City bus operators need a powered wheelchair ramp in the doorway floor of low-floor buses, so that wheelchair users board without being lifted. The driver works it from the seat. Folded away, it is part of the floor that everyone walks on. If power fails, the driver must still be able to move it by hand. It has to follow the bus as the suspension settles, and it lives in road salt, grit and washing water.

The bus floor is 380 mm above the road and the usual kerb is 150 mm high. The bus offers six M10 bolts, three a side, through brackets 710 mm apart. They sit 35, 310 and 490 mm inboard of the doorway edge, and 36, 64 and 64 mm below the floor.

The maker is a sheet-metal shop with a small machine shop. It has no budget for casting, extrusion or press tools.

| Target | Limit |
|---|---|
| Volume | 800 a year |
| Slope | 1:6 to the kerb, 1:4 to the road |
| Room in the floor | 1100 wide, 800 inboard of the doorway edge, 130 mm deep |
| Clear width | 760 mm or more |
| Side barriers (49 CFR 38.23) | 51 mm or more |
| Steps in the wheels' path (same rule) | 6.4 mm or less |
| Load, tip on the kerb | 320 kg without permanent set |
| Strength (same rule) | factor 3 on breaking strength at 272 kg |
| Mass | 110 kg or less |
| Supply | 12 V through a 50 A breaker |
| Time to fold or unfold | 10 s or less |
| Pull by hand without power | 250 N or less |
| Cost to make | 3,200 euros or less |

## Design

**What the kerb, the road and the floor space demand**

The drop is 230 mm to the kerb and 380 mm to the road. For 1:4 to the road the ramp would have to be about 1520 mm long, but only 800 mm of floor is free. Length is therefore the first conflict.

I size the structure for 3560 N, a little over the 320 kg asked. The load cases are:
- the whole load at mid-span, with the tip on the kerb
- the whole load near the bus
- lifting the platforms from the lowest slope

**A ramp longer than its hole**

| Question | Option | At the brief's limits | Result |
|---|---|---|---|
| Form | One hinged panel, 800 long | 1:3.5 to the kerb | loses |
| | Sliding panel, 1330 long for 1:6 | needs 1330 mm of floor | loses |
| | Two panels that fold | 1:6.4 to the kerb | chosen |
| Drive | A cylinder on each side | must be kept in step, and crosses dead centre in a half-turn swing | loses |
| | Geared electric motor | needs a clutch to float and to move by hand | loses |
| | One double-ended vane actuator | turns both sides; floats when its ports are joined | chosen |
| Platforms | 3 mm steel | about 32 kg, and four times the bending stress under a wheel | loses |
| | 6 mm aluminium | about 22 kg | chosen |

The joint lies 714 mm from the main hinge and the tip at 1421 mm. The trim reaches 779 mm inboard. Even if it used all 800 mm, the slope to the road would only improve to 1:3.8.

**Making two panels carry like one**

Each platform is a channel with its barriers bent up from the sheet, since an extruded edge would need a die. Deployed, steel stiffeners on the barriers butt above the centre hinge.

- Moment at the joint: 3560 × 1421 / 4 = 1265 N m.
- The stops' middle is 45 mm above the hinge pin, so each side takes 14 kN.
- The 8 × 34 mm stiffener works at 51 MPa, or 68 through a bolt hole.
- The 15 rivets behind the joint share 28 kN, or 66 MPa in shear.

The rear barrier cannot be full height near the bus. Folded, it hangs in the drive arm's plane, and 57 mm of it would strike the arm's root. It is absent for the first 98 mm, then 32 mm high as far as 188 mm. With the whole load at 188 mm, the moment is 581 N m and the low section (I about 140,000 mm⁴) works at 128 MPa. 5052-H32 yields at 160.

The front barrier keeps its height to the tip. A nose sloped down from 1279 mm would leave the last 134 mm under the 51 mm asked. The front platform folds with its tread upward, so its barriers stay clear of the drive arms.

Where the barrier starts, an R15 relief rounds the corner. A 4 mm stainless heel plate under each side leads the load to the main hinge.

**One shaft, two folds**

Each drive arm, lifting arm, rear platform and the frame form a four-bar. It turns 157 degrees of actuator travel into 198 degrees of swing. A tail on the lifting arm moves a link that folds the front platform back, underside to underside.

The link's roller has 17 mm of travel in a slotted lug, so the ramp lies straight at any slope down to 17 degrees, against 15 at the road, and follows the bus as it settles. The roller knocks when it changes ends, and the blow on the lug is still to be worked out.

The actuator gives 790 N m at 96 bar. At the 90 bar stowing relief, less a fifth for seals, that is 790 × 90/96 × 0.8 = 593 N m. I estimate that lifting needs 510 to 540 N m, still to be tested. The heavier steel platforms would use up that margin.

Each drive shaft carries half the torque. At its 20 mm grooves the shear stress is 16 × 395,000 / (π × 20³) = 251 MPa, so the shafts are hardened and tempered 42CrMo4. Round-cornered grooves ease a torque that reverses every stroke, but their fatigue life needs a sum before release.

**Pockets, flaps and wheels**

Folded, the rear barriers and links hang in 43 mm wide side pockets. The linkage is layered in thin plates with flat pivot heads, and passes 2.6 mm inside the flap levers. With the ramp out, hinged flaps cover the pockets behind the drive arms. A cam on each shaft lifts its flap through a forked lever, and springs shut it.

The beam's top slopes up to the main hinge, whose knuckle stands 6.4 mm above its leaf. The skid's nose is 6 mm high.

**Knowing where it is**

Two proximity sensors read lobed targets on one shaft. Only both signals together mean stowed, so a dead sensor holds the bus.

**How 800 a year are made**

| Pieces | Material | Process | What it asks of the shape |
|---|---|---|---|
| Frame, trim, pockets | 304 stainless | cut, bent, welded | holes clear of bends, or drilled afterwards |
| Platforms | 5052-H32 | cut, bent, then drilled and reamed in a jig, anodised | reliefs at the barrier starts |
| Floor plate, access cover | 5052-H32 | cut flat, countersunk, anodised | flush lands for screws |
| Arms, links, stiffeners | S355 | cut flat, welded, then plated or painted | round plugs that locate the pivots |
| Shafts, couplers | 42CrMo4 | turned; splines hobbed or broached | run-outs |
| Hubs | S355 | turned; broached after welding | a flat that times both arms |
| Studs, sleeves | S355 | turned, welded in, plated | collars that seat them square |
| Pivot caps and bolts | 420 stainless | turned, notches milled | thin heads |
| Treads | PVC grit sheet | knife cut | plain outlines |

The actuator, power unit, hoses, pillow blocks, sensors, bushes, continuous hinges and fasteners are bought. Bought hinges, and one actuator for both sides, serve the cost limit.

**Building it from below and above**

1. Weld the frame.
2. Build the actuator, shafts and drive arms on the bench, raise them from below, shim and bolt.
3. Fit the pump, sensors and controller, then the bottom cover.
4. Bring the trim with its pockets up round the drive arms; add levers, access cover, floor plate and flaps.
5. Rivet the platforms and hinges together and screw the main hinge to the beam.
6. Join the lifting arms and links, greasing every pivot.

**Check against the brief**

| Target | Verdict |
|---|---|
| 800 a year | met in method: no special press, casting or extrusion tools |
| Slope to the kerb, 1:6 | met: 1:6.4 |
| Slope to the road, 1:4 | missed: 1:3.7, since (380 − 11)/1421 is the sine of 15 degrees. 1:4 allows 1421 × 0.2425 = 345 mm of drop, so the controller lets the ramp out only when the bus signals, through the vehicle socket, that it has knelt 25 mm (for the buyer: can every bus kneel that far and signal it?) |
| Room in the floor | met: 998 wide, 779 inboard, 115 deep over screw heads |
| Bus bolts | met: six M10 weld nuts at the given places |
| Clear width | met: 852 mm between the pivot caps' heads |
| Barriers, 51 mm | missed at the bus end: 53 mm above the tread from 258 mm to the tip, where the broken corner leaves 51, but lower or absent before 258. The full height must reach the bus end too, and still clear the drive arms and the pockets' front walls in folding |
| Steps, 6.4 mm | to be tested: 6.4 at the main hinge, which leaves nothing for tolerances, so the knuckle must sit lower |
| 320 kg | to be tested: the barrier passes, but the bend relief is estimated at 155 to 160 MPa at 3560 N, against a yield of 160, and the plate's bending across the ramp is unchecked |
| Factor 3 at 272 kg | to be tested: the rule sets the load at the ramp's middle. The main hinge then carries 1334 N, against 3089 N with 3560 N at 188 mm, so the relief's 160 MPa falls to 69 (215 / 69 = 3.1, by estimate) and the low barrier's 128 to 55 (3.9). Strain gauges must confirm the relief, and the plate's bending across the ramp at mid-span is still to be checked. With the load near the bus, which the rule does not ask, the factors are only about 1.8 and 2.2 |
| Mass | met: 94 kg |
| Supply | met when running: 500 W / 12 V = 42 A; the starting peak is to be tested |
| Time | to be tested: 225 cm³ at 1.9 l/min takes 7.1 s, but past the balance point the ramp sinks at a speed set by needle valves |
| Pull by hand | missed by estimate: about 360 N to stow, so both arms or two people. A hand pump, its lever force under 250 N, must turn the actuator both ways. The folded ramp covers the power unit, so the pump, and a hand valve that shuts the bypass only while pumping, must be within reach beside the ramp |
| Cost | not costed: quotes for the bought parts and the shop's hours must be added up |
| Part of the floor when folded | missed: the front barriers then stand 53 mm above the tread, where people can trip. They must fold flat, or the buyer must allow panels beside them. Strength under a crowd is also to be calculated |
| Salt, grit, washing water | not shown: the pan drains and the controller's case is IP67, but the motor and contactor need a spray guard, and the stainless rivets insulation from the aluminium |

The bend relief is the spot to watch in the endurance test, and it relies on the heel plates' bond. Rollers and bushes wear and need grease at each service; dry pivots would use up the torque margin when unfolding. Lifting by hand from the stowed position also levers the transition plate against the rear trim, so one of them must be cut back.

**Still open**

The model that follows lacks the changes asked for above, among them the full-height barriers at the bus end, the lower knuckle, safe edges when folded, and the hand pump with its valve. All hold up its release, and so does the buyer's word on kneeling.

design.py (build123d, millimetres) builds the pieces and their assembly, and ends with product, the parts list, where each made piece names the folder of its shop programs. Its other words: bodies: what moves as one, the first standing still; joins: how the copies of a body hold; joints: a tree, each at 0 in the pose drawn; after: joints that move first; holds_by: the pair that keeps a setting, or hand, or load; stops: copies that meet at the end of a range; loops: pins that close a linkage; followers: pushed along until they touch; springs: their two ends; cables: drawn only; order: each copy with the way it comes from, and how far; show: about six seconds of the product at work; stands: false if it is held, hung or bolted down; mounted: what a wall, door or bench holds; pushed: stays until it is moved on; part_of: the larger machine; carries: the load of its use; yearly: how many are made in a year; spec: the ratings, loads, sizes and flows of such a product. Part 1 of 3:

FILE: design.py
"""Hydraulic two-panel wheelchair ramp for the doorway of a low-floor bus, deployed level."""
from math import acos, atan2, cos, degrees, dist, radians, sin, tan
from build123d import *

# x runs out along the ramp from the main hinge pin, y from the centre line, z up from the middle of the platforms' plate.
LEVEL = 107.75  # the plate's middle above the lowest screw head
SIDES = (-1, 1)  # near, far
CLEAR, SUNK = {4: 4.5, 5: 5.5, 6: 6.6}, {4: 9, 5: 11.2}  # clearance holes and countersinks, by screw

# Platforms
PLATE, PLATE_R, INNER, BARRIER, TREAD = 6, 9, 432, 57, 1
DECK, OUTER, FLAT = PLATE / 2, INNER + PLATE, INNER - PLATE_R
HEEL, JOINT, TIP = 6, 714, 1421
LOW_BARRIER, LOW_START, LOW_END, HIGH_START, LOW_R = 32, 98, 188, 258, 12
BEND_RELIEF_R = 15  # rounds the inside corner where each rear barrier starts; the tread covers it
NOSE = [(TIP - 2, BARRIER), (TIP, BARRIER - 2)]  # a broken corner; the barrier's end still stands 51 over the tread
BOLT_PITCH, HIGH_ROW, LOW_ROW, SQUARE = 40.5, 47, 33, 6.6
REAR_BOLTS = [(522 + i * BOLT_PITCH, LOW_ROW if i % 2 else HIGH_ROW) for i in range(5)]
FRONT_BOLTS = [(746 + i * BOLT_PITCH, LOW_ROW if i in (2, 4, 6) else HIGH_ROW) for i in range(8)]
SPACER, STIFFENER, STIFFENER_Z, STOP = 2, 8, 23, 16
REAR_STIFFENER = [(510, BARRIER), (510, 39), (553, STIFFENER_Z), (JOINT - STOP, STIFFENER_Z), (JOINT - STOP, BARRIER)]
FRONT_STIFFENER = [(1040, BARRIER), (1040, 39), (992, STIFFENER_Z), (JOINT, STIFFENER_Z), (JOINT, BARRIER)]
NECK_D, NECK_L = 8, 9  # the tee nuts' necks centre stiffener and spacer
HEEL_X, HEEL_Y, HEEL_W, HEEL_T, TAIL_SINK = (44, 290), 375, 94, 4, 10  # plates that lead the barriers' load to the main hinge
HEEL_RIVETS = [(x, s * y) for x, y in ((56, 30), (86, 16), (135, 30), (200, 30), (275, 30)) for s in SIDES]  # the second pair keeps clear of the bend relief
BRIDGE, BRIDGE_T, TREAD_END = (677, 748), 2, 1346
SKID_T, SKID_R, SKID_SLOPE, SKID_LEG, SKID_SOLE, SKID_HOLE = 1.5, 1.5, 12, 17, 33, 6
REBATE_X, REBATE_DEPTH, REBATE_R = 1408, 3, 5  # the plate's end is thinned to reach into the skid's nose
SKID_SCREWS = [(REBATE_X - 9, y) for y in (-380, 0, 380)]  # from below; their tips end behind the skid's top
STRAP_AT, STRAP_ANGLE, STRAP_SCREWS = (1214, 31), 30, (0, 20)
STRAP_W, STRAP_T, STRAP_START, STRAP_END, CLAMP_L, CLAMP_T = 25, 1.5, -8, 152, 36, 5

# Continuous hinges
HINGE_PIN, MAIN_T, MAIN_L, MAIN_LEAF, LEAF, CENTRE_L, KNUCKLE_GAP = 6, 3, 840, 27, 2, 830, 0.2
MAIN_KNUCKLE, KNUCKLE = HINGE_PIN / 2 + MAIN_T, HINGE_PIN / 2 + LEAF
MAIN_PIN = (0, DECK + MAIN_T + 0.4)  # swaged leaf; the knuckle stands at most 6.4 over leaf and beam (49 CFR 38.23)
RIVET_PITCH, RIVET_HOLE, RIVET_HEAD, MAIN_ROW, CENTRE_ROW = 54, 6.2, 13, 16, 20
MAIN_HEAD, MAIN_SINK = 12, 100  # a shallow head leaves a land in the leaf
ROW_16, ROW_15 = ([(i - (n - 1) / 2) * RIVET_PITCH for i in range(n)] for n in (16, 15))
BRIDGE_SCREWS = [(JOINT + CENTRE_ROW, y) for y in ROW_15[::2]]
CENTRE_PIN = (JOINT, -DECK - LEAF - 0.25)  # swaged leaves, so that the platforms fold flat
BEAM_BOLTS = [(y, -13) for y in (-410, *ROW_15, 410)]  # close under the pin

# Linkage: the pivots in side view, then the layers from the barrier outward
SHAFT, KNEE, LIFT, TAIL = (-199.5, -56.5), (50, 115), (271.5, 31), (313, 3)
ROLLER = (762, -11)
CRANK, CRANK_ANGLE = 62, 52
DRIVE_T, DRIVE_W, LIFT_T, LIFT_W, LINK_T, LINK_W, LUG_T, WASHER, PLAY, SIDE_PLAY = 8, 38, 6, 35, 8, 33, 6, 1, 0.1, 0.3
LIFT_Y = OUTER + WASHER + SIDE_PLAY
LINK_Y = LIFT_Y + LIFT_T + WASHER + SIDE_PLAY
LUG_Y = OUTER + SPACER + STIFFENER
LINK_SHORT, TONGUE_L = 46, 85
LUG_X, LUG_Z, LUG_R = (728, 794), (-33, 31), 28
SLOT_ANGLE, SLOT_TRAVEL, ROLLER_D = -60, (-12.5, 4.5), 21  # lost motion lets the ramp follow the kerb
KICKER_AT, KICKER_R = (742, 21), 8  # behind the lug; it bears on the link's shoulder and breaks the fold when the ramp is lifted by its straps
SHOULDER = [(-40, LINK_W / 2), (-30, 23), (-4, 23)]  # along and across the link, from the roller
BARREL, BUSH_D, BUSH_FLANGE, END_PLAY, FIT, PRESS, BREAK = 16, 18, 1, 2 * SIDE_PLAY, 0.1, 0.04, 0.5
PLUG_D, COLLAR_D, COLLAR_T = 18, 21.8, 0.8  # the collar seats a stud square and flush for welding
LONG_BARREL, SHORT_BARREL = (WASHER + thickness + BUSH_FLANGE + END_PLAY - COLLAR_T for thickness in (DRIVE_T, PLATE))
SLEEVE_L = LUG_Y + LUG_T + WASHER + END_PLAY - LINK_Y
CAP_D, CAP_T, THICK_CAP_T, NOTCH_W, NOTCH_AT = 32, 2.5, 4, 5, 12
THREAD, THREAD_PITCH, THREAD_START, RELIEF_D, RELIEF_W, STUD_L, WELD_BEVEL = 10, 1, 0.8, 8.5, 1.5, 11.5, 2  # M10 x 1
KERB, STOWED = -7.3, 149.6

# Drive line
SHAFT_D, STUB_D, RUN_OUT, RUN_OUT_R = 24.97, 20, 12, 3  # the hob runs out in round-cornered grooves, since the torque reverses at each stroke
MODULE, TEETH, PRESSURE_ANGLE, TOOTH, FLANK_PLAY = 1, 24, 30, 1.51, 0.03  # spline DIN 5480 W25 x 1 x 30 x 24
SPLINE_D, SPLINE_ROOT, SPLINE_BORE, HUB_ROOT, SET_ANGLE = 24.8, 22.8, 23, 25.1, 3.5 * 360 / TEETH
HOB_ROOT = 20.8  # the shafts' gaps are hobbed full depth, 1 mm under the standard's root
ACTUATOR_Y, ACTUATOR_W, ACTUATOR_H, VANE_R, VANE_L, TORQUE = 80, 94, 86, 37, 136, 790
PORT_Y, PORT_Z, NIPPLE_D, NIPPLE_L, HOSE_D, HOSE_END, HOSE_NUT = 66, (-16, 16), 11.1, 22, 11, 34, 10  # 7/16-20 JIC flares; a hose end's length beyond and over its flare
SHIM = 1  # picked to the welded frame, 0 to 2
BULKHEAD_Y = ACTUATOR_Y + SHIM
TIE_BOLTS = [(SHAFT[0] + a * 36, SHAFT[1] + b * 32) for a in SIDES for b in SIDES]
COUPLER_D, COUPLER_L, COUPLER_Y, COUPLER_SCREWS = 40, 70, 88, (15, 55)
HUB_D, HUB_L, SPIGOT_D, SPIGOT_FLAT, HUB_SCREW = 40, 28, 34, 15.5, 7  # the flat times both drive arms to their splines
SHAFT_Y, CAM_Y, CAM_T = COUPLER_Y + COUPLER_L / 2, 460, 5
SHAFT_L, SPLINES = CAM_Y - SHAFT_Y, [(0, COUPLER_L + 2), (OUTER - HUB_L - SHAFT_Y, OUTER - SHAFT_Y)]  # teeth in line; the coupler slides right back to free the actuator
CAM_R, CAM_THROW, CAM_PHASE, CAM_SCREWS, CAM_TAP = 24, 17, -50, [(0, -5), (0, 5)], 10
BLOCK_Y, BLOCK_L, BLOCK_W, BLOCK_H, BLOCK_BASE, BLOCK_STUDS = 326, 140, 38, 36.5, 15, (-52.5, 52.5)  # UCP205
RING_D, RING_Z, RING_SCREW, RING_ANGLES = 34, (-19.8, 14.3), -15.2, (-60, 60)
TARGETS = [(-255, 138), (-285, -86)]  # for the in and the out sensor: in alone reads inboard, out alone outboard, neither the top of the swing, and both stowed, so that a dead sensor never frees the bus
TARGET_T, TARGET_D, LOBE_R, LOBES, SENSOR_GAP = 10, 40, 28, [(-118, -73), (73, 118)], 1.5

# Floor plate and access cover
SEAT, PANEL, FLOOR_REAR, FRONT, FLOOR_Y, SEAM = -11, 5, -725.5, -84, 424, 1
COVER_REAR, COVER_Y, TOOTH_Y, TOOTH_X, NOTCH_X, NOTCH_Y = -504, 324, 358, (-392, -202), -459, (-115, 71)
WINDOW, WINDOW_SIZE, PRY_Y = (-445.5, -176.5), (27, 35), 193
TRIM_SCREWS = [(-715, y) for y in (-339, 0, 339)]
POCKET_SCREWS, POCKET_SCREW_Y = (-548, -322, -96), 412
PAN_SCREWS = [(-487, y) for y in (-339, -121, 73, 339)]
WALL_SCREW, LEDGE_SCREWS, COVER_SCREWS = (-297, 339), [(-106, -339), (-106, 339)], [(-106, -121), (-106, 73)]
FRAME_SCREWS = PAN_SCREWS + [(WALL_SCREW[0], s * WALL_SCREW[1]) for s in SIDES] + LEDGE_SCREWS
OUTER_SCREWS = TRIM_SCREWS + [(x, s * POCKET_SCREW_Y) for s in SIDES for x in POCKET_SCREWS]
BEAM_T, BEAM_R, BEAM_Y, BEAM_Z, BEAM_NOTCH_Y = 5, 7, 425, -47, 364
BEAM_FOOT, BEAM_SLOPE = (FRONT + 1, SEAT), 10.6  # its top rises 12 mm from the floor to the hinge, so that castors meet no step
BEAM_BACK = -MAIN_KNUCKLE - BEAM_T

# Frame under the floor
WALL, WALL_R, BOX_Y, FLANGE_Y, BULKHEAD_T = 3, 4, 352, 305, 5
PAN_REAR, PAN_LEDGE, PAN_FRONT, PAN_Z, LEDGE_X, LEDGE_Z, SLOPE_X = -535, -470, -275, -103, -124, -50, -150
PAD_T, CLINCH_HOLE = SEAT - WALL - SHAFT[1] - BLOCK_H - SHIM, {4: 5.4, 5: 6.4}
BOTTOM_SCREWS = [(x, y, z) for x, z in ((-298, PAN_Z), (-102, LEDGE_Z)) for y in (-200, 0, 200)]
MOUNTS = [(-490, -56.5), (-310, -56.5), (-35, -29)]  # weld nuts for M10 bolts through the bus's brackets
TAB_X, TAB_Y = -496, (-230, 230)
DRAINS = [(-500, i * 75) for i in range(-4, 5)]  # let water out and air to the motor
PUMP_AT, PUMP_PORT = (-426, 200), (70, -47)  # the flares' tips; the hoses bend at R53
PUMP_SCREWS = [(PUMP_AT[0] + a * 22, PUMP_AT[1] + b * 20) for a in SIDES for b in SIDES]
POST_Y, POST_SCREWS, SOCKET_Y, POST_Z = (-95, -30), (-18, 18), 35, -58
CASE_AT, CASE, CASE_WALL, BOSS_H, BOARD = (-390, -160), (120, 150, 50), 3, 8, (96, 120, 1.6)
CASE_STUDS, LID_SCREWS, BOARD_SCREWS = ([(a * x, b * y) for a in SIDES for b in SIDES] for x, y in ((68, 55), (53, 68), (43, 55)))
GLANDS, GLAND_Z = [(-20, -1), (20, -1), (-30, 1), (-6, 1), (22, 1)], 26

# Trim and side pockets
SKIN, SKIN_R, POCKET_IN, POCKET_OUT, POCKET_FLANGE = 2, 2, 424, 467, 397
POCKET_REAR, STEP_X, STEP_Z, POCKET_Z = -728, -535, -63, -107
POCKET_NOSE = [(-145, POCKET_Z), (-127, -57), (-102.5, -57), (FRONT, -38.5)]
TRIM_SLOPE, TRIM_FOOT, LIP_Z, CREST, LIP, WELD_GAP = 20, 3.6, 8, (-754, 486), (-779, 499), 0.4
REAR_FOOT, MITRE = -1, (-742.5, POCKET_OUT + 5)  # the rear trim runs down to the floor at less than 1:2
CREST_Z = TRIM_FOOT + (CREST[1] - POCKET_OUT - SKIN / 2) * tan(radians(TRIM_SLOPE))

# Side flaps
FLAP_X, FLAP_L, FLAP_W, FLAP_T, FLAP_SHUT, FLAP_PIN, FLAP_LEAF = -467, 516, 51, 3, -13.7, 3, 1.5
FLAP_KNUCKLE = FLAP_PIN / 2 + FLAP_LEAF
FLAP_AXIS = Vector(POCKET_OUT + SKIN / 2, TRIM_FOOT) + Vector(3.5, SKIN / 2 + FLAP_KNUCKLE).rotate(Axis.Z, TRIM_SLOPE)
FLAP_SCREWS, FINGER_X, FINGER_W = [(10, i * 125.5) for i in range(-2, 3)], -182, 24
SPRING_AT, WIRE, COIL_R, COIL_TURNS, COIL_PITCH, SPRING_LEG, SPRING_PRELOAD = (-151, 151), 1, 2.4, 27, 1.1, 13, 45
LEG_ANGLES = (FLAP_SHUT - 1.8, 180 - TRIM_SLOPE + 8.3)  # onto the flap, onto the doubler
LEVER_T, LEVER_W, LEVER_PIN, NOSE_X, NOSE_Z = 5, 20, 10, -200, 3.5  # lifts the flap
FORK_R, FORK_X, JAW = CAM_R + 0.2, -175, 8  # the cam drives the lever both ways
PIN_HEAD, PIN_L, CLIP_D, CLIP_GROOVE = 20, 9, 8, (WASHER + LEVER_T + PLAY, WASHER + LEVER_T + PLAY + 1.1)
FORK_Z = SHAFT[1] + CAM_THROW * sin(radians(CAM_PHASE))
LEVER_AT = (-112, FORK_Z + FORK_R + LEVER_W / 2)
BOTTOM = (Align.CENTER, Align.CENTER, Align.MIN)


def polar(origin, length, angle):
    return origin[0] + length * cos(radians(angle)), origin[1] + length * sin(radians(angle))


def heading(start, end):
    return degrees(atan2(end[1] - start[1], end[0] - start[0]))


def bent(points, thickness, radius):
    """Section of bent sheet, from the corners of its middle line."""
    with BuildSketch() as section:
        with BuildLine():
            FilletPolyline(*points, radius=radius + thickness / 2)
        trace(line_width=thickness)
    return section.sketch


def bar(start, end, width):
    """Round-ended bar between two centres."""
    with BuildSketch() as outline:
        with Locations((Vector(start) + Vector(end)) / 2):
            SlotCenterToCenter(dist(start, end), width, rotation=heading(start, end))
    return outline.sketch


def area(x0, x1, y0, y1, radius=0):
    """Rectangle between its limits."""
    with BuildSketch() as outline:
        with Locations(((x0 + x1) / 2, (y0 + y1) / 2)):
            Rectangle(abs(x1 - x0), abs(y1 - y0))
        if radius:
            fillet(outline.vertices(), radius)
    return outline.sketch


def plate(outline, thickness, holes=(), hole=0, plane=Plane.XZ):
    """Flat piece that lies evenly about its plane."""
    with BuildPart() as part:
        with BuildSketch(plane):
            add(outline)
            if holes:
                with Locations(*holes):
                    Circle(hole / 2, mode=Mode.SUBTRACT)
        extrude(amount=thickness / 2, both=True)
    return part.part


def turned(*profile):
    """Round piece about z, from its (radius, z) corners."""
    with BuildPart() as part:
        with BuildSketch(Plane.XZ):
            Polygon(*profile, align=None)
        revolve(axis=Axis.Z)
    return part.part


def sector(radius, start, end):
    with BuildSketch() as outline:
        with BuildLine():
            arc = CenterArc((0, 0), radius, start, end - start)
            Polyline(arc @ 1, (0, 0), arc @ 0)
        make_face()
    return outline.sketch


def spline_points(diameters, play):
    """Corners of the involute spline, with a gap on +x."""
    def involute(angle):
        return tan(angle) - angle
    pitch_d, pressure = MODULE * TEETH, radians(PRESSURE_ANGLE)
    flank = [(d / 2, degrees((TOOTH + play) / pitch_d + involute(pressure) - involute(acos(pitch_d * cos(pressure) / d)))) for d in diameters]
    tooth = [(r, -half) for r, half in flank] + flank[::-1]
    return [polar((0, 0), r, half + (i + 0.5) * 360 / TEETH) for i in range(TEETH) for r, half in tooth]


ROTOR_SPLINE = spline_points((SPLINE_ROOT, MODULE * TEETH, SPLINE_D), -FLANK_PLAY)
MALE_SPLINE = spline_points((HOB_ROOT, SPLINE_ROOT, SPLINE_D), -FLANK_PLAY)
FEMALE_SPLINE = spline_points((SPLINE_BORE, MODULE * TEETH, HUB_ROOT), FLANK_PLAY)
STRAP_HOLES = [polar(STRAP_AT, step, STRAP_ANGLE) for step in STRAP_SCREWS]
LINK_BACK = heading(ROLLER, TAIL)


# Platforms

def channel(start, end, cut_away, bolts, knuckle_x):
    """Platform with its barriers bent up, notched for the centre hinge."""
    y = INNER + PLATE / 2
    with BuildPart() as part:
        with BuildSketch(Plane.YZ.offset(start)):
            add(bent([(-y, BARRIER), (-y, 0), (y, 0), (y, BARRIER)], PLATE, PLATE_R))
        extrude(amount=end - start)
        with BuildSketch(Plane.XZ):
            add(cut_away)
            with Locations(*bolts):
                Rectangle(SQUARE, SQUARE)
        extrude(amount=OUTER, both=True, mode=Mode.SUBTRACT)
        with Locations((JOINT, 0)):
            Box(2 * KNUCKLE + 1, CENTRE_L + 2, PLATE, mode=Mode.SUBTRACT)
        with Locations(*[(knuckle_x, y, DECK) for y in (ROW_15 if knuckle_x < JOINT else ROW_16)]):
            CounterSinkHole(RIVET_HOLE / 2, RIVET_HEAD / 2, PLATE, 90)
    return part.part


def make_rear_platform():
    with BuildSketch() as cut_away:
        Polygon((0, DECK + PLATE_R), (LOW_START, DECK + PLATE_R), (LOW_START + 6, LOW_BARRIER), (LOW_END, LOW_BARRIER),
                (HIGH_START, BARRIER), (0, BARRIER), align=None)
        fillet([v for v in cut_away.vertices() if v.Y == LOW_BARRIER], LOW_R)
        add(area(JOINT - STOP - 1, JOINT, STIFFENER_Z - 1, BARRIER))
    with BuildPart() as part:
        add(channel(HEEL, JOINT - 1, cut_away.sketch, REAR_BOLTS, JOINT - CENTRE_ROW))
        with BuildSketch():
            add([area(0, LOW_START, s * FLAT, s * OUTER) for s in SIDES])
            with Locations(*[(LOW_START - BEND_RELIEF_R, s * FLAT) for s in SIDES]):
                Circle(BEND_RELIEF_R)
        extrude(amount=BARRIER, both=True, mode=Mode.SUBTRACT)
        with Locations(*[(MAIN_ROW, y, DECK) for y in ROW_16]):
            Hole(RIVET_HOLE / 2)
        with Locations(*[(x, s * HEEL_Y + y, DECK) for s in SIDES for x, y in HEEL_RIVETS]):
            CounterSinkHole(RIVET_HOLE / 2, RIVET_HEAD / 2, PLATE, 90)
        with Locations(Plane.XZ * Pos(LIFT)):
            Hole(BUSH_D / 2)
    return part.part


def make_front_platform(rebated=True):
    with BuildSketch() as cut_away:
        Polygon(*NOSE, (TIP, BARRIER), align=None)
    with BuildPart() as part:
        add(channel(JOINT + 1, TIP, cut_away.sketch, FRONT_BOLTS, JOINT + CENTRE_ROW))
        if rebated:
            with BuildSketch(Plane.XY.offset(DECK)):
                add(area(REBATE_X, TIP + 2 * REBATE_R, -FLAT, FLAT, REBATE_R))
            extrude(amount=-REBATE_DEPTH, mode=Mode.SUBTRACT)
        with Locations(*BRIDGE_SCREWS):
            Hole(5 / 2)
        with Locations(*[Pos(x, y, -DECK) * Rot(180, 0, 0) for x, y in SKID_SCREWS]):
            CounterSinkHole(4 / 2, SKID_HOLE / 2, PLATE, 90)
        with Locations(*[Plane.XZ * Pos(p) for p in STRAP_HOLES]):
            Hole(CLEAR[5] / 2)
    return part.part


def make_heel_plate():
    with BuildPart() as part:
        extrude(area(*HEEL_X, -HEEL_W / 2, HEEL_W / 2, 6), amount=HEEL_T)
        with Locations(*[Pos(p) * Rot(180, 0, 0) for p in HEEL_RIVETS]):
            CounterSinkHole(RIVET_HOLE / 2, TAIL_SINK / 2, HEEL_T, 90)
    return part.part


def make_rear_tread():
    return plate(area(MAIN_LEAF + 1, BRIDGE[0] - 1, -FLAT, FLAT, 2), TREAD, plane=Plane.XY)


def make_front_tread():
    return plate(area(BRIDGE[1] + 1, TREAD_END, -FLAT, FLAT, 2), TREAD, plane=Plane.XY)


def make_transition_plate():
    return plate(area(*BRIDGE, -FLAT, FLAT, 2), BRIDGE_T, BRIDGE_SCREWS, CLEAR[5], Plane.XY)


def make_skid():
    nose, low = TIP + SKID_T, -DECK - SKID_T / 2
    with BuildPart() as part:
        with BuildSketch(Plane.XZ):
            with BuildLine():
                Line((nose - SKID_SOLE, low), (nose, low))
                hem = JernArc((nose, low), (1, 0), SKID_R + SKID_T / 2, 180 - SKID_SLOPE)
                PolarLine(hem @ 1, SKID_LEG, 180 - SKID_SLOPE)
            trace(line_width=SKID_T)
        extrude(amount=FLAT - REBATE_R, both=True)
        with Locations(*[Pos(x, y, -DECK - SKID_T) * Rot(180, 0, 0) for x, y in SKID_SCREWS]):
            CounterSinkHole(SKID_HOLE / 2, SUNK[4] / 2, SKID_T, 90)
    return part.part


def stiffener(corners, bolts, thickness, kicker=False):
    with BuildSketch() as outline:
        Polygon(*corners, align=None)
        fillet([v for v in outline.vertices() if v.X == corners[0][0]], 5)
        if kicker:
            add(bar(KICKER_AT, (KICKER_AT[0], LOW_ROW), 2 * KICKER_R))
    return plate(outline.sketch, thickness, bolts, NECK_D + 0.2)


def make_rear_stiffener():
    return stiffener(REAR_STIFFENER, REAR_BOLTS, STIFFENER)


def make_front_stiffener():
    return stiffener(FRONT_STIFFENER, FRONT_BOLTS, STIFFENER, kicker=True)


def make_rear_spacer():
    return stiffener(REAR_STIFFENER, REAR_BOLTS, SPACER)


def make_front_spacer():
    return stiffener(FRONT_STIFFENER, FRONT_BOLTS, SPACER)

def make_stop():
    with BuildPart() as part:
        Box(STOP, STOP, BARRIER - STIFFENER_Z, align=BOTTOM)
    return part.part


def make_lug():
    with BuildSketch() as outline:
        add(area(*LUG_X, *LUG_Z))
        fillet(outline.vertices().group_by(Axis.Y)[0], LUG_R)
        fillet(outline.vertices().group_by(Axis.Y)[-1], 2)
        add(bar(*[polar(ROLLER, end, SLOT_ANGLE) for end in SLOT_TRAVEL], ROLLER_D + 0.2), mode=Mode.SUBTRACT)
    return plate(outline.sketch, LUG_T)


def make_strap():
    low, high, loop = STRAP_T / 2, 3 * STRAP_T / 2 + 0.04, 9.5
    with BuildPart() as part:
        with BuildSketch(Plane.XZ):
            add(bent([(STRAP_START, low), (STRAP_END, low), (STRAP_END, loop), (CLAMP_L, high + 2), (CLAMP_L - 5, high), (STRAP_START, high)], STRAP_T, 2))
        extrude(amount=STRAP_W / 2, both=True)
        with Locations(*[(x, 0) for x in STRAP_SCREWS]):
            Hole(CLEAR[5] / 2)
    return part.part

def make_strap_clamp():
    outline = area(STRAP_START, STRAP_START + CLAMP_L, -STRAP_W / 2 - 1, STRAP_W / 2 + 1, 3)
    return plate(outline, CLAMP_T, [(x, 0) for x in STRAP_SCREWS], 5, Plane.XY)


# Linkage

def hub_seat():
    """Hole for the hub's spigot, with its flat on +x."""
    with BuildSketch() as section:
        Circle(SPIGOT_D / 2 + PLAY)
        add(area(SPIGOT_FLAT + PLAY, SPIGOT_D, -SPIGOT_D, SPIGOT_D), mode=Mode.SUBTRACT)
    return section.sketch


def make_drive_arm():  # welded to its hub, whose spline is broached afterwards
    elbow = polar(SHAFT, CRANK, CRANK_ANGLE)
    with BuildSketch() as outline:
        add([bar(SHAFT, elbow, DRIVE_W), bar(elbow, KNEE, DRIVE_W)])
        with Locations(SHAFT):
            Circle(HUB_D / 2 + 4)
            add(hub_seat(), rotation=CAM_PHASE, mode=Mode.SUBTRACT)
    return plate(outline.sketch, DRIVE_T, [KNEE], BUSH_D)


def make_lifting_arm():
    with BuildSketch() as outline:
        add([bar(KNEE, LIFT, LIFT_W), bar(LIFT, TAIL, LIFT_W)])
    return plate(outline.sketch, LIFT_T, [KNEE, LIFT, TAIL], PLUG_D + 0.2)


def make_link():
    with BuildSketch() as outline:
        add(bar(TAIL, ROLLER, LINK_W))
        with Locations(ROLLER):
            Rectangle(2 * LINK_SHORT, 2 * LINK_W, rotation=LINK_BACK, mode=Mode.SUBTRACT)
    return plate(outline.sketch, LINK_T, [TAIL], BUSH_D)


def make_link_tongue():  # welded to the link on a jig that has both pivots
    with BuildSketch() as outline:
        add(bar(polar(ROLLER, TONGUE_L, LINK_BACK), ROLLER, LINK_W))
        with Locations(Pos(ROLLER) * Rot(0, 0, LINK_BACK + 180)):
            Polygon((0, 0), polar((0, 0), LINK_W / 2, 50), *SHOULDER[::-1], align=None)
    return plate(outline.sketch, LIFT_T, [ROLLER], PLUG_D + 0.2)


def thread_end(foot=0):
    """Corners of a thread that stands on z = foot, with its relief and chamfer."""
    root, r, start, tip = RELIEF_D / 2, THREAD / 2, foot + RELIEF_W, foot + STUD_L
    return [(root, foot), (root, start), (r, start), (r, tip - THREAD_START), (r - THREAD_START, tip), (0, tip)]


def plug(bore=0):
    """Corners of the end that is welded into an arm, under z = 0, and of its collar."""
    r, collar = PLUG_D / 2, COLLAR_D / 2
    return [(bore / 2, -LIFT_T), (r - WELD_BEVEL, -LIFT_T), (r, WELD_BEVEL - LIFT_T), (r, 0), (collar, 0), (collar, COLLAR_T)]


def make_stud():
    return turned(*plug(), *thread_end(COLLAR_T))


def make_sleeve():
    r = (BARREL - FIT) / 2
    return turned(*plug(THREAD), (r, COLLAR_T), (r, SLEEVE_L - BREAK), (r - BREAK, SLEEVE_L), (THREAD / 2, SLEEVE_L))


def notched_head(thickness):
    """Head that stands on z = 0, with four notches for the pin spanner."""
    with BuildPart() as part:
        with BuildSketch():
            Circle(CAP_D / 2)
            with PolarLocations(NOTCH_AT + CAP_D / 4, 4, 45):
                SlotCenterToCenter(CAP_D / 2, NOTCH_W, mode=Mode.SUBTRACT)
        extrude(amount=thickness)
    return part.part


def pivot_cap(length, thickness):
    with BuildPart() as part:
        Cylinder((BARREL - FIT) / 2, length, align=BOTTOM)
        chamfer(part.edges().sort_by(Axis.Z)[0], BREAK)
        with Locations((0, 0, length)):
            add(notched_head(thickness))
        Hole(THREAD / 2)
    return part.part


def make_long_cap():
    return pivot_cap(LONG_BARREL, CAP_T)


def make_short_cap():
    return pivot_cap(SHORT_BARREL, THICK_CAP_T)


def make_pivot_bolt():
    with BuildPart() as part:
        add(notched_head(CAP_T))
        add(turned((0, 0), *thread_end()), rotation=(180, 0, 0))
    return part.part


def make_roller():
    return make_ring(BARREL, ROLLER_D, LUG_T - PLAY)


# Drive line

def make_drive_shaft():
    (_, inner), (outer, stub) = SPLINES
    near, far = inner + RUN_OUT / 2, outer - RUN_OUT / 2
    with BuildPart() as part:
        Cylinder(STUB_D / 2, SHAFT_L, align=BOTTOM)
        chamfer(part.edges().sort_by(Axis.Z)[-1], BREAK)
        with Locations((0, 0, near)):
            Cylinder(SHAFT_D / 2, far - near, align=BOTTOM)
        for start, end in ((0, near), (far, stub)):
            with BuildSketch(Plane.XY.offset(start)):
                Polygon(*MALE_SPLINE, align=None)
            extrude(amount=end - start)
        with BuildSketch(Plane.XZ):
            with Locations(*[(STUB_D / 2 + RUN_OUT_R, z) for z in (near, far)]):
                SlotOverall(RUN_OUT, 2 * RUN_OUT_R, rotation=90)
        revolve(axis=Axis.Z, mode=Mode.SUBTRACT)
        with Locations(*[(x, y, SHAFT_L) for x, y in CAM_SCREWS]):
            Hole(4 / 2, CAM_TAP)
            Hole(3.3 / 2, CAM_TAP + 3)
    return part.part


def splined(blank, length, screws):
    """Sleeve with a broached spline and pairs of M6 set screws."""
    with BuildPart() as part:
        add(blank)
        with BuildSketch():
            Polygon(*FEMALE_SPLINE, align=None)
        extrude(amount=length, mode=Mode.SUBTRACT)
        with Locations(*[Pos(0, 0, z) * Rot(0, 0, s * SET_ANGLE) * Rot(0, 90, 0) for z in screws for s in SIDES]):
            Cylinder(6 / 2, HUB_D, align=BOTTOM, mode=Mode.SUBTRACT)
    return part.part


def make_coupler():
    r = COUPLER_D / 2
    blank = turned((0, 0), (r - BREAK, 0), (r, BREAK), (r, COUPLER_L - BREAK), (r - BREAK, COUPLER_L), (0, COUPLER_L))
    return splined(blank, COUPLER_L, COUPLER_SCREWS)


def make_hub():
    r, seat, shoulder = HUB_D / 2, SPIGOT_D / 2, HUB_L - DRIVE_T
    with BuildPart() as blank:
        add(turned((0, 0), (r - BREAK, 0), (r, BREAK), (r, shoulder), (seat, shoulder), (seat, HUB_L - WELD_BEVEL), (seat - WELD_BEVEL, HUB_L), (0, HUB_L)))
        with BuildSketch(Plane.XY.offset(shoulder)):
            add(area(SPIGOT_FLAT, r, -r, r))
        extrude(amount=DRIVE_T, mode=Mode.SUBTRACT)
    return splined(blank.part, HUB_L, [HUB_SCREW])


def make_sensor_target():
    with BuildPart() as part:
        with BuildSketch():
            Circle(TARGET_D / 2)
            add([sector(LOBE_R, *lobe) for lobe in LOBES])
            Circle(25.2 / 2, mode=Mode.SUBTRACT)
        extrude(amount=TARGET_T / 2, both=True)
        Cylinder(6 / 2, TARGET_D, rotation=(0, -90, 0), align=BOTTOM, mode=Mode.SUBTRACT)
    return part.part


def make_flap_cam():
    with BuildPart() as part:
        with Locations((CAM_THROW, 0)):
            Cylinder(CAM_R, CAM_T, align=BOTTOM)
        with Locations(*[(x, y, CAM_T) for x, y in CAM_SCREWS]):
            CounterSinkHole(CLEAR[4] / 2, SUNK[4] / 2, CAM_T, 90)
    return part.part


# Frame except for the beam

def up_beam(start, x):
    """Point at x on the line that rises with the beam's top."""
    return x, start[1] + (x - start[0]) * tan(radians(BEAM_SLOPE))


def make_beam():
    foot, x = polar(BEAM_FOOT, BEAM_T / 2, 90 + BEAM_SLOPE), BEAM_BACK + BEAM_T / 2
    with BuildPart() as part:
        with BuildSketch(Plane.XZ):
            add(bent([foot, up_beam(foot, x), (x, BEAM_Z)], BEAM_T, BEAM_R))
        extrude(amount=BEAM_Y, both=True)
        with Locations(*[Plane.YZ.offset(x) * Pos(p) for p in BEAM_BOLTS]):
            Hole(CLEAR[6] / 2, BEAM_T)
        with Locations(*[Pos(foot[0], s * BEAM_NOTCH_Y, foot[1]) * Rot(0, -BEAM_SLOPE, 0) for s in SIDES]):  # notches for the welding jig
            Box(12, BEAM_T, 2 * BEAM_T, mode=Mode.SUBTRACT)
    return part.part


def make_pan():
    top, rear, floor, front = SEAT - WALL / 2, PAN_REAR + WALL / 2, PAN_Z + WALL / 2, PAN_FRONT - WALL / 2
    with BuildPart() as part:
        with BuildSketch(Plane.XZ):
            add(bent([(PAN_LEDGE, top), (rear, top), (rear, floor), (front, floor), (front, SEAT)], WALL, WALL_R))
        extrude(amount=BOX_Y, both=True)
        with BuildSketch(Plane.XY.offset(SEAT)):  # floor screws, room for the cover's tabs
            add([area(TAB_X - 24, PAN_LEDGE, y - 20, y + 20) for y in TAB_Y])
            with Locations(*PAN_SCREWS):
                Circle(CLINCH_HOLE[5] / 2)
        extrude(amount=-WALL, mode=Mode.SUBTRACT)
        with BuildSketch(Plane.XY.offset(PAN_Z)):  # pump, drains, controller, bottom cover
            for places, d in ((PUMP_SCREWS, CLEAR[6]), (DRAINS, 16), ([Vector(CASE_AT) + Vector(p) for p in CASE_STUDS], 4), ([p[:2] for p in BOTTOM_SCREWS[:3]], CLINCH_HOLE[5])):
                with Locations(*places):
                    Circle(d / 2)
        extrude(amount=WALL, mode=Mode.SUBTRACT)
        with BuildSketch(Plane.YZ.offset(PAN_REAR)):  # battery posts, vehicle socket
            for places, d in ((POST_Y, 18.5), ([y + step for y in POST_Y for step in POST_SCREWS], CLEAR[5]), ([SOCKET_Y], 16.5)):
                with Locations(*[(y, POST_Z) for y in places]):
                    Circle(d / 2)
        extrude(amount=WALL, mode=Mode.SUBTRACT)
        with BuildSketch(Plane.YZ.offset(PAN_FRONT)):  # side flanges, hoses, sensors
            add([area(s * (FLANGE_Y - 1), s * BOX_Y, SEAT - WALL - WALL_R, SEAT) for s in SIDES])
            with Locations((PORT_Y, SHAFT[1])):
                RectangleRounded(24, 58, 8)
            with Locations(*[(y, SHAFT[1]) for y, _ in TARGETS]):
                Circle(12.5 / 2)
        extrude(amount=-WALL, mode=Mode.SUBTRACT)
    return part.part


def side_wall(s):
    top, y, web_top = SEAT - WALL / 2, s * (BOX_Y + WALL / 2), SEAT - WALL - WALL_R
    with BuildPart() as part:
        with BuildSketch(Plane.XZ.offset(-y)):
            Polygon((PAN_REAR, web_top), (PAN_REAR, PAN_Z), (SLOPE_X, PAN_Z), (LEDGE_X, LEDGE_Z), (BEAM_BACK, BEAM_Z + 2), (BEAM_BACK, -8),
                    up_beam(BEAM_FOOT, BEAM_BACK - 9), BEAM_FOOT, (LEDGE_X + WALL, SEAT), (LEDGE_X + WALL, web_top), align=None)
            add(bar(SHAFT, (SHAFT[0], PAN_Z), 30), mode=Mode.SUBTRACT)
            with Locations(*MOUNTS):
                Circle(12.5 / 2, mode=Mode.SUBTRACT)
        extrude(amount=WALL / 2, both=True)
        with BuildSketch(Plane.YZ.offset(PAN_LEDGE + 0.5)):
            add(bent([(s * FLANGE_Y, top), (y, top), (y, web_top - 5)], WALL, WALL_R))
        extrude(amount=LEDGE_X - PAN_LEDGE - 1)
        with Locations((WALL_SCREW[0], s * WALL_SCREW[1])):
            Hole(CLINCH_HOLE[5] / 2)
    return part.part


def make_near_wall():
    return side_wall(-1)


def make_far_wall():
    return side_wall(1)


def make_front_ledge():
    top, x, bottom = SEAT - WALL / 2, LEDGE_X + WALL / 2, LEDGE_Z + WALL / 2
    with BuildPart() as part:
        with BuildSketch(Plane.XZ):
            add(bent([(FRONT + 6, top), (x, top), (x, bottom), (FRONT - 6, bottom)], WALL, WALL_R))
        extrude(amount=BOX_Y, both=True)
        for places, z, size in ((LEDGE_SCREWS, top, 5), (COVER_SCREWS, top, 4), (BOTTOM_SCREWS[3:], bottom, 5)):
            with Locations(*[(p[0], p[1], z) for p in places]):
                Hole(CLINCH_HOLE[size] / 2, WALL)
    return part.part


def make_bulkhead():
    with BuildSketch() as outline:
        Polygon((PAN_FRONT, SEAT), (PAN_FRONT, PAN_Z + WALL), (SLOPE_X - 2, PAN_Z + WALL), (LEDGE_X, LEDGE_Z + 4), (LEDGE_X, SEAT), align=None)
        add(bar(SHAFT, (SHAFT[0], PAN_Z), 30), mode=Mode.SUBTRACT)
    return plate(outline.sketch, BULKHEAD_T, TIE_BOLTS, 9)


def make_actuator_shim():
    with BuildSketch() as outline:
        with Locations(SHAFT):
            RectangleRounded(ACTUATOR_W, ACTUATOR_H, 3)
        add(bar(SHAFT, (SHAFT[0], PAN_Z), 30), mode=Mode.SUBTRACT)
    return plate(outline.sketch, SHIM, TIE_BOLTS, 9)


def make_bearing_pad():
    return plate(area(-BLOCK_L / 2, BLOCK_L / 2, -BLOCK_W / 2, BLOCK_W / 2, 3), PAD_T, plane=Plane.XY)


def make_block_shim():
    return plate(area(-BLOCK_L / 2, BLOCK_L / 2, -BLOCK_W / 2, BLOCK_W / 2, 3), SHIM, [(x, 0) for x in BLOCK_STUDS], 13, Plane.XY)


def make_bottom_cover():
    low, high = PAN_Z - SKIN / 2, LEDGE_Z - SKIN / 2
    with BuildPart() as part:
        with BuildSketch(Plane.XZ):
            add(bent([(PAN_FRONT - 35, low), (SLOPE_X + 2, low), (LEDGE_X + 2, high), (FRONT - 6, high)], SKIN, SKIN_R))
        extrude(amount=BOX_Y - 1, both=True)
        with Locations(*BOTTOM_SCREWS):
            Hole(CLEAR[6] / 2)
    return part.part


# Trim and pockets

def pocket_outline(rear):
    with BuildSketch() as outline:
        Polygon((rear, 20), (rear, STEP_Z), (STEP_X, STEP_Z), (STEP_X, POCKET_Z), *POCKET_NOSE, (FRONT, 20), align=None)
    return outline.sketch


def mitre(s, corner):
    """What is cut off, in plan, at one rear corner of the trim: the side that holds the given corner, with a relief and half the weld's gap."""
    x = MITRE[0]
    if corner[0] > POCKET_REAR:
        relief, gap = [(corner[0], POCKET_OUT), (x - WELD_GAP, POCKET_OUT)], -WELD_GAP
    else:
        relief, gap = [(x + WELD_GAP, corner[1])], WELD_GAP
    seam = [(along + gap, across) for along, across in (MITRE, CREST, polar(LIP, 5, heading(CREST, LIP)))]
    with BuildSketch() as outline:
        Polygon(*[(along, s * across) for along, across in (*relief, *seam, corner)], align=None)
    return outline.sketch


def side_trim(s):
    y = s * (POCKET_OUT + SKIN / 2)
    with BuildPart() as part:
        with BuildSketch(Plane.YZ.offset(LIP[0])):
            add(bent([(s * LIP[1], LIP_Z), (s * CREST[1], CREST_Z), (y, TRIM_FOOT), (y, POCKET_Z)], SKIN, SKIN_R))
        extrude(amount=FRONT - LIP[0])
        with BuildSketch(Plane.XZ):
            add(area(LIP[0], POCKET_REAR, SEAT + PANEL, 20))
            add(pocket_outline(POCKET_REAR))
        extrude(amount=2 * LIP[1], both=True, mode=Mode.INTERSECT)
        extrude(mitre(s, (LIP[0] - 5, POCKET_OUT - 1)), amount=20, both=True, mode=Mode.SUBTRACT)
        with Locations(*[on_trim(s) * Pos(u, along) for u, along in FLAP_SCREWS]):
            Hole(CLINCH_HOLE[5] / 2, 6)
    return part.part


def make_near_trim():
    return side_trim(-1)


def make_far_trim():
    return side_trim(1)


def make_rear_trim():
    x, z = POCKET_REAR - SKIN / 2, SEAT - SKIN / 2
    with BuildPart() as part:
        with BuildSketch(Plane.XZ):
            add(bent([(LIP[0], LIP_Z), (CREST[0], CREST_Z), (x, REAR_FOOT), (x, z), (x + 27, z)], SKIN, SKIN_R))
        extrude(amount=LIP[1], both=True)
        with BuildSketch(Plane.XY.offset(LIP_Z)):  # the cut leans with the slope
            add([mitre(s, (FRONT, LIP[1] + 5)) for s in SIDES])
        extrude(amount=30, dir=(tan(radians(TRIM_SLOPE / 2)), 0, 1), both=True, mode=Mode.SUBTRACT)
        with BuildSketch(Plane.YZ):
            add([area(s * POCKET_FLANGE, s * LIP[1], SEAT - SKIN, SEAT + SKIN_R) for s in SIDES])
        extrude(amount=LIP[0], mode=Mode.SUBTRACT)
        with Locations(*TRIM_SCREWS):
            Hole(CLINCH_HOLE[5] / 2)
    return part.part


def pocket_wall(s):
    y, z = s * (POCKET_IN - SKIN / 2), SEAT - SKIN / 2
    with BuildPart() as part:
        with BuildSketch(Plane.YZ):
            add(bent([(s * POCKET_FLANGE, z), (y, z), (y, POCKET_Z)], SKIN, SKIN_R))
        extrude(amount=LIP[0])
        with BuildSketch(Plane.XZ):
            add(pocket_outline(POCKET_REAR - SKIN))
            add(bar(SHAFT, (SHAFT[0], 0), HUB_D + 10), mode=Mode.SUBTRACT)
        extrude(amount=LIP[1], both=True, mode=Mode.INTERSECT)
        with Locations(*[(x, s * POCKET_SCREW_Y) for x in POCKET_SCREWS]):
            Hole(CLINCH_HOLE[5] / 2)
    return part.part


def make_near_pocket_wall():
    return pocket_wall(-1)


def make_far_pocket_wall():
    return pocket_wall(1)


def make_pocket_floor():
    rear, step, high, low = POCKET_REAR - SKIN / 2, STEP_X + SKIN / 2, STEP_Z + SKIN / 2, POCKET_Z + SKIN / 2
    points = [(rear, SEAT + SKIN_R), (rear, high), (step, high), (step, low), (POCKET_NOSE[0][0], low)]
    return plate(bent(points, SKIN, SKIN_R), POCKET_OUT - POCKET_IN)


def make_pocket_front():
    shelf, x = POCKET_NOSE[1][1] + SKIN / 2, FRONT - SKIN / 2
    points = [(POCKET_NOSE[1][0], shelf), (x - 18, shelf), (x, shelf + 18), (x, -7)]
    return plate(bent(points, SKIN, SKIN_R), POCKET_OUT - POCKET_IN)


# Floor

def cover_outline():
    edge = [(x + step, y) for x in TOOTH_X for step, y in ((-47.5, COVER_Y), (-27, TOOTH_Y), (27, TOOTH_Y), (47.5, COVER_Y))]
    edge = [(COVER_REAR, COVER_Y), *edge, (FRONT - 0.5, COVER_Y)]
    with BuildSketch() as outline:
        Polygon(*edge, *[(x, -y) for x, y in edge[::-1]], align=None)
        add([area(COVER_REAR, NOTCH_X, y - 22.5, y + 22.5) for y in NOTCH_Y], mode=Mode.SUBTRACT)
        fillet([v for v in outline.vertices() if v.X < FRONT - 1], 6)
    return outline.sketch


def cover_face():
    with BuildSketch() as outline:
        add(cover_outline())
        with Locations(WINDOW):
            Rectangle(*WINDOW_SIZE, mode=Mode.SUBTRACT)
        with Locations(*[(FRONT, s * PRY_Y) for s in SIDES]):  # pry notches
            Rectangle(8, 14, mode=Mode.SUBTRACT)
    return outline.sketch


def floor_face():
    with BuildSketch() as outline:
        add(cover_outline())
        offset(amount=SEAM)
    with BuildSketch() as face:
        add(area(FLOOR_REAR, FRONT - 0.5, -FLOOR_Y, FLOOR_Y))
        add(outline.sketch, mode=Mode.SUBTRACT)
    return face.sketch

def panel(face, screws, size):
    with BuildPart() as part:
        extrude(face, amount=PANEL)
        with Locations(*[(x, y, PANEL) for x, y in screws]):
            CounterSinkHole(CLEAR[size] / 2, SUNK[size] / 2, PANEL, 90)
    return part.part


def make_floor_plate():
    return panel(floor_face(), FRAME_SCREWS + OUTER_SCREWS, 5)


def make_access_cover():
    return panel(cover_face(), COVER_SCREWS, 4)


def make_floor_tread():
    return plate(floor_face(), TREAD, FRAME_SCREWS + OUTER_SCREWS, 12, Plane.XY)


def make_cover_tread():
    return plate(cover_face(), TREAD, COVER_SCREWS, 9.5, Plane.XY)


def make_cover_tab():  # hooks under the floor plate
    return plate(area(-20, 20, -15, 15, 3), WALL, plane=Plane.XY)


def make_wiring_plate():
    with BuildSketch() as outline:
        RectangleRounded(WINDOW_SIZE[0] + 16, WINDOW_SIZE[1] + 16, 3)
        add(bar((-6, -5), (-6, 5), 9), mode=Mode.SUBTRACT)
    return plate(outline.sketch, WALL, plane=Plane.XY)

# Flaps

def make_flap():
    rear, root = FLAP_X - FLAP_L / 2, FLAP_KNUCKLE + 0.5
    with BuildSketch() as outline:
        Polygon((rear, root), (FINGER_X, root), (FINGER_X, FINGER_W), (FINGER_X - 33, FINGER_W), (FINGER_X - 59, FLAP_W), (rear, FLAP_W), align=None)
        fillet([v for v in outline.vertices() if v.Y == FINGER_W], 14)
        fillet([v for v in outline.vertices() if v.Y == FLAP_W], 3)
    return plate(outline.sketch, FLAP_T, plane=Plane.XY)


def make_doubler():
    return plate(area(4.5, 15.5, -FLAP_L / 2, FLAP_L / 2), FLAP_LEAF, FLAP_SCREWS, CLEAR[5], Plane.XY)


def make_flap_lever():
    with BuildSketch() as outline:
        add(bar((FORK_X, FORK_Z), (NOSE_X, FORK_Z), 2 * (FORK_R + JAW)))
        add(bar((FORK_X, FORK_Z), (NOSE_X, FORK_Z), 2 * FORK_R), mode=Mode.SUBTRACT)
        add(area(NOSE_X - 50, NOSE_X, POCKET_Z, 0), mode=Mode.SUBTRACT)
        add(bar(LEVER_AT, (NOSE_X, LEVER_AT[1]), LEVER_W))
        add(bar((NOSE_X, LEVER_AT[1]), (NOSE_X, NOSE_Z - 6), 12))
        with Locations(LEVER_AT):
            Circle(12)
    return plate(outline.sketch, LEVER_T, [LEVER_AT], LEVER_PIN)


def make_lever_pin():  # grooved for a DIN 6799 clip
    r, head, root, (near, far) = (LEVER_PIN - FIT) / 2, PIN_HEAD / 2, CLIP_D / 2, CLIP_GROOVE
    return turned((0, 0), (head, 0), (head, WASHER), (r, WASHER), (r, near), (root, near), (root, far), (r, far), (r, PIN_L - BREAK), (r - BREAK, PIN_L), (0, PIN_L))


def make_flap_spring():
    length = COIL_TURNS * COIL_PITCH
    with BuildPart() as part:
        with BuildSketch(Plane.XZ):
            Circle(COIL_R + WIRE / 2 + 0.02)
            Circle(COIL_R - WIRE / 2 - 0.02, mode=Mode.SUBTRACT)
        extrude(amount=(length + WIRE + 0.04) / 2, both=True)
        for root, tip in spring_legs():
            with Locations(Plane(root, z_dir=tip - root)):
                Cylinder(WIRE / 2, SPRING_LEG, align=BOTTOM)
    return part.part


def spring_legs():
    """Root and tip of the leg on the flap, and of the one on the doubler."""
    legs = []
    for angle, s in zip(LEG_ANGLES, (1, -1)):
        root, y = polar((0, 0), COIL_R, angle + s * 90), s * COIL_TURNS * COIL_PITCH / 2
        legs.append([Vector(x, y, z) for x, z in (root, polar(root, SPRING_LEG, angle))])
    return legs


def make_control_board():
    with BuildPart() as part:
        with BuildSketch():
            Rectangle(*BOARD[:2])
            with Locations(*BOARD_SCREWS):
                Circle(3.2 / 2, mode=Mode.SUBTRACT)
        extrude(amount=BOARD[2])
    return part.part


# Bought parts

def make_leaf(length, knuckles, pin, thickness, width, face, has_pin, holes=(), sunk=(), springs=()):
    """Leaf of a continuous hinge: the pin along y, the leaf along +x with its lower face at z = face."""
    r, pitch = pin / 2 + thickness, length / knuckles
    with BuildPart() as part:
        with BuildSketch(Plane.XZ):
            Circle(r)
            add(area(0, width, face, face + thickness))
        extrude(amount=length / 2, both=True)
        with Locations(*[(0, (i + 0.5) * pitch - length / 2) for i in range(has_pin, knuckles, 2)]):
            Box(2 * r + 1, pitch + KNUCKLE_GAP, 2 * r + 1, mode=Mode.SUBTRACT)
        for y in springs:
            with Locations((0, y)):
                Box(2 * r + 1, 2.6 * pitch, 2 * r + 1, mode=Mode.SUBTRACT)
        Cylinder((pin + (0 if has_pin else 0.1)) / 2, length, rotation=(90, 0, 0), mode=Mode.ADD if has_pin and not springs else Mode.SUBTRACT)
        for places, d in holes:
            with Locations(*places):
                Hole(d / 2)
        if sunk:
            with Locations(*[(x, y, face + thickness) for x, y in sunk]):
                CounterSinkHole(RIVET_HOLE / 2, MAIN_HEAD / 2, thickness, MAIN_SINK)
    return part.part


def make_centre_leaf(front):
    row, other = (ROW_16, ROW_15) if front else (ROW_15, ROW_16)
    holes = [([(CENTRE_ROW, y) for y in ys], d) for ys, d in ((row, RIVET_HOLE), (other, 11))]
    return make_leaf(CENTRE_L, 33, HINGE_PIN, LEAF, 32, -DECK - LEAF - CENTRE_PIN[1], not front, holes)


def make_ring(bore, outside, height):
    return turned((bore / 2, 0), (outside / 2, 0), (outside / 2, height), (bore / 2, height))


def make_bush(length):
    r, seat = BARREL / 2, (BUSH_D + PRESS) / 2
    return turned((r, 0), (seat, 0), (seat, length), (12, length), (12, length + BUSH_FLANGE), (r, length + BUSH_FLANGE))


def make_rivet(grip, head, angle):
    r = 3
    return turned((0, 0), (head / 2, 0), (r, (r - head / 2) / tan(radians(angle / 2))), (r, -grip), (4.5, -grip), (4.5, -grip - 2), (0, -grip - 2))


def make_flush_rivet():
    r, head, tail, grip = 3, RIVET_HEAD / 2, TAIL_SINK / 2, PLATE + HEEL_T
    return turned((0, 0), (head, 0), (r, r - head), (r, tail - r - grip), (tail, -grip), (0, -grip))


def socketed(blank, top, across, depth):
    with BuildPart() as part:
        add(blank)
        with BuildSketch(Plane.XY.offset(top)):
            RegularPolygon(across / 2, 6, major_radius=False)
        extrude(amount=-depth, mode=Mode.SUBTRACT)
    return part.part


def make_round_head(d, length, head, height):
    """Button or pan head screw."""
    blank = turned((0, -length), (d / 2, -length), (d / 2, 0), (head / 2, 0), (head / 2, 0.2 * height), (0.38 * head, 0.7 * height), (0.22 * head, height), (0, height))
    return socketed(blank, height, 0.6 * d, 0.7 * height)


def make_countersunk(d, length):
    return socketed(turned((0, -length), (d / 2, -length), (d / 2, -0.62 * d), (1.12 * d, 0), (0, 0)), 0, 0.6 * d, 0.4 * d)


def make_rod(d, length):
    return turned((0, 0), (d / 2, 0), (d / 2, length), (0, length))


def make_set_screw():
    return socketed(turned((0, -8), (2.4, -8), (3, -7.4), (3, 0), (0, 0)), 0, 3, 3)


def make_hexagon(d, across, height, shank=0, shank_d=0, bored=True):
    """Nut, tee nut or hexagon bolt, standing on z = 0."""
    with BuildPart() as part:
        with BuildSketch():
            RegularPolygon(across / 2, 6, major_radius=False)
        extrude(amount=height)
        if shank:
            Cylinder(shank_d / 2, shank, rotation=(180, 0, 0), align=BOTTOM)
        if bored:
            Hole(d / 2)
    return part.part


def make_clinch_nut(d, outside):
    return turned((d / 2, -0.9), (CLINCH_HOLE[d] / 2, -0.9), (CLINCH_HOLE[d] / 2, 0), (outside / 2, 0), (outside / 2, 2), (d / 2, 2))


def make_carriage_screw():
    with BuildPart() as part:
        with BuildSketch(Plane.XZ):
            with BuildLine():
                Polyline((0, 3.3), (0, -16), (3, -16), (3, 0), (8.25, 0), (8.25, 0.5))
                TangentArc((0, 3.3), (8.25, 0.5), tangent=(1, 0))
            make_face()
        revolve(axis=Axis.Z)
        Box(6.4, 6.4, 4, rotation=(180, 0, 0), align=BOTTOM)
    return part.part


def make_clip():
    with BuildPart() as part:
        add(make_ring(CLIP_D, 16, 1))
        with Locations((8, 0)):
            Box(16, 6.5, 3, mode=Mode.SUBTRACT)
    return part.part


def make_actuator():
    """Single-vane actuator about y; the vane meets its shoe at the steepest slope."""
    with BuildPart() as part:
        Cylinder(VANE_R + 5, 2 * ACTUATOR_Y, rotation=(90, 0, 0))
        with Locations(*[(0, s * (ACTUATOR_Y - 13)) for s in SIDES]):
            Box(ACTUATOR_W, 26, ACTUATOR_H)
        with Locations(*[Pos(-ACTUATOR_W / 2, PORT_Y, z) * Rot(0, -90, 0) for z in PORT_Z]):
            add(make_hexagon(0, 17, 8, bored=False))
            add(make_rod(NIPPLE_D, NIPPLE_L))
        with BuildSketch(Plane.XZ):
            add(sector(VANE_R, KERB - 10, STOWED + 11))
        extrude(amount=VANE_L / 2, both=True, mode=Mode.SUBTRACT)
        with Locations(Plane.XZ):
            Hole(25.05 / 2)
        with Locations(*[Plane.XZ * Pos(x - SHAFT[0], z - SHAFT[1]) for x, z in TIE_BOLTS]):
            Hole(8.5 / 2)
    return part.part


def make_actuator_rotor():
    with BuildPart() as part:
        with BuildSketch(Plane.XZ):
            add(sector(VANE_R - PLAY, -10, 10))
        extrude(amount=VANE_L / 2 - PLAY, both=True)
        Cylinder(25 / 2, 2 * COUPLER_Y - 1, rotation=(90, 0, 0))
        with BuildSketch(Plane.XZ * Rot(0, 0, CAM_PHASE)):
            Polygon(*ROTOR_SPLINE, align=None)
        extrude(amount=SHAFT_Y - 0.5, both=True)
    return part.part


def make_pillow_block():
    with BuildPart() as part:
        with Locations((0, 0, BLOCK_H - BLOCK_BASE)):
            Box(BLOCK_L, BLOCK_W, BLOCK_BASE, align=BOTTOM)
        with BuildSketch(Plane.XZ):
            Circle(35)
            add(area(-35, 35, 0, BLOCK_H))
        extrude(amount=12, both=True)
        with Locations(Plane.XZ):
            Hole(34.1 / 2)
        with Locations(*[(x, 0) for x in BLOCK_STUDS]):
            Hole(13 / 2)
    return part.part


def make_bearing_ring():
    with BuildPart() as part:
        with Locations((0, 0, RING_Z[0])):
            add(make_ring(25, RING_D, RING_Z[1] - RING_Z[0]))
        with Locations(*[Pos(0, 0, RING_SCREW) * Rot(0, 0, angle) * Rot(0, 90, 0) for angle in RING_ANGLES]):
            Cylinder(6 / 2, RING_D, align=BOTTOM, mode=Mode.SUBTRACT)
    return part.part
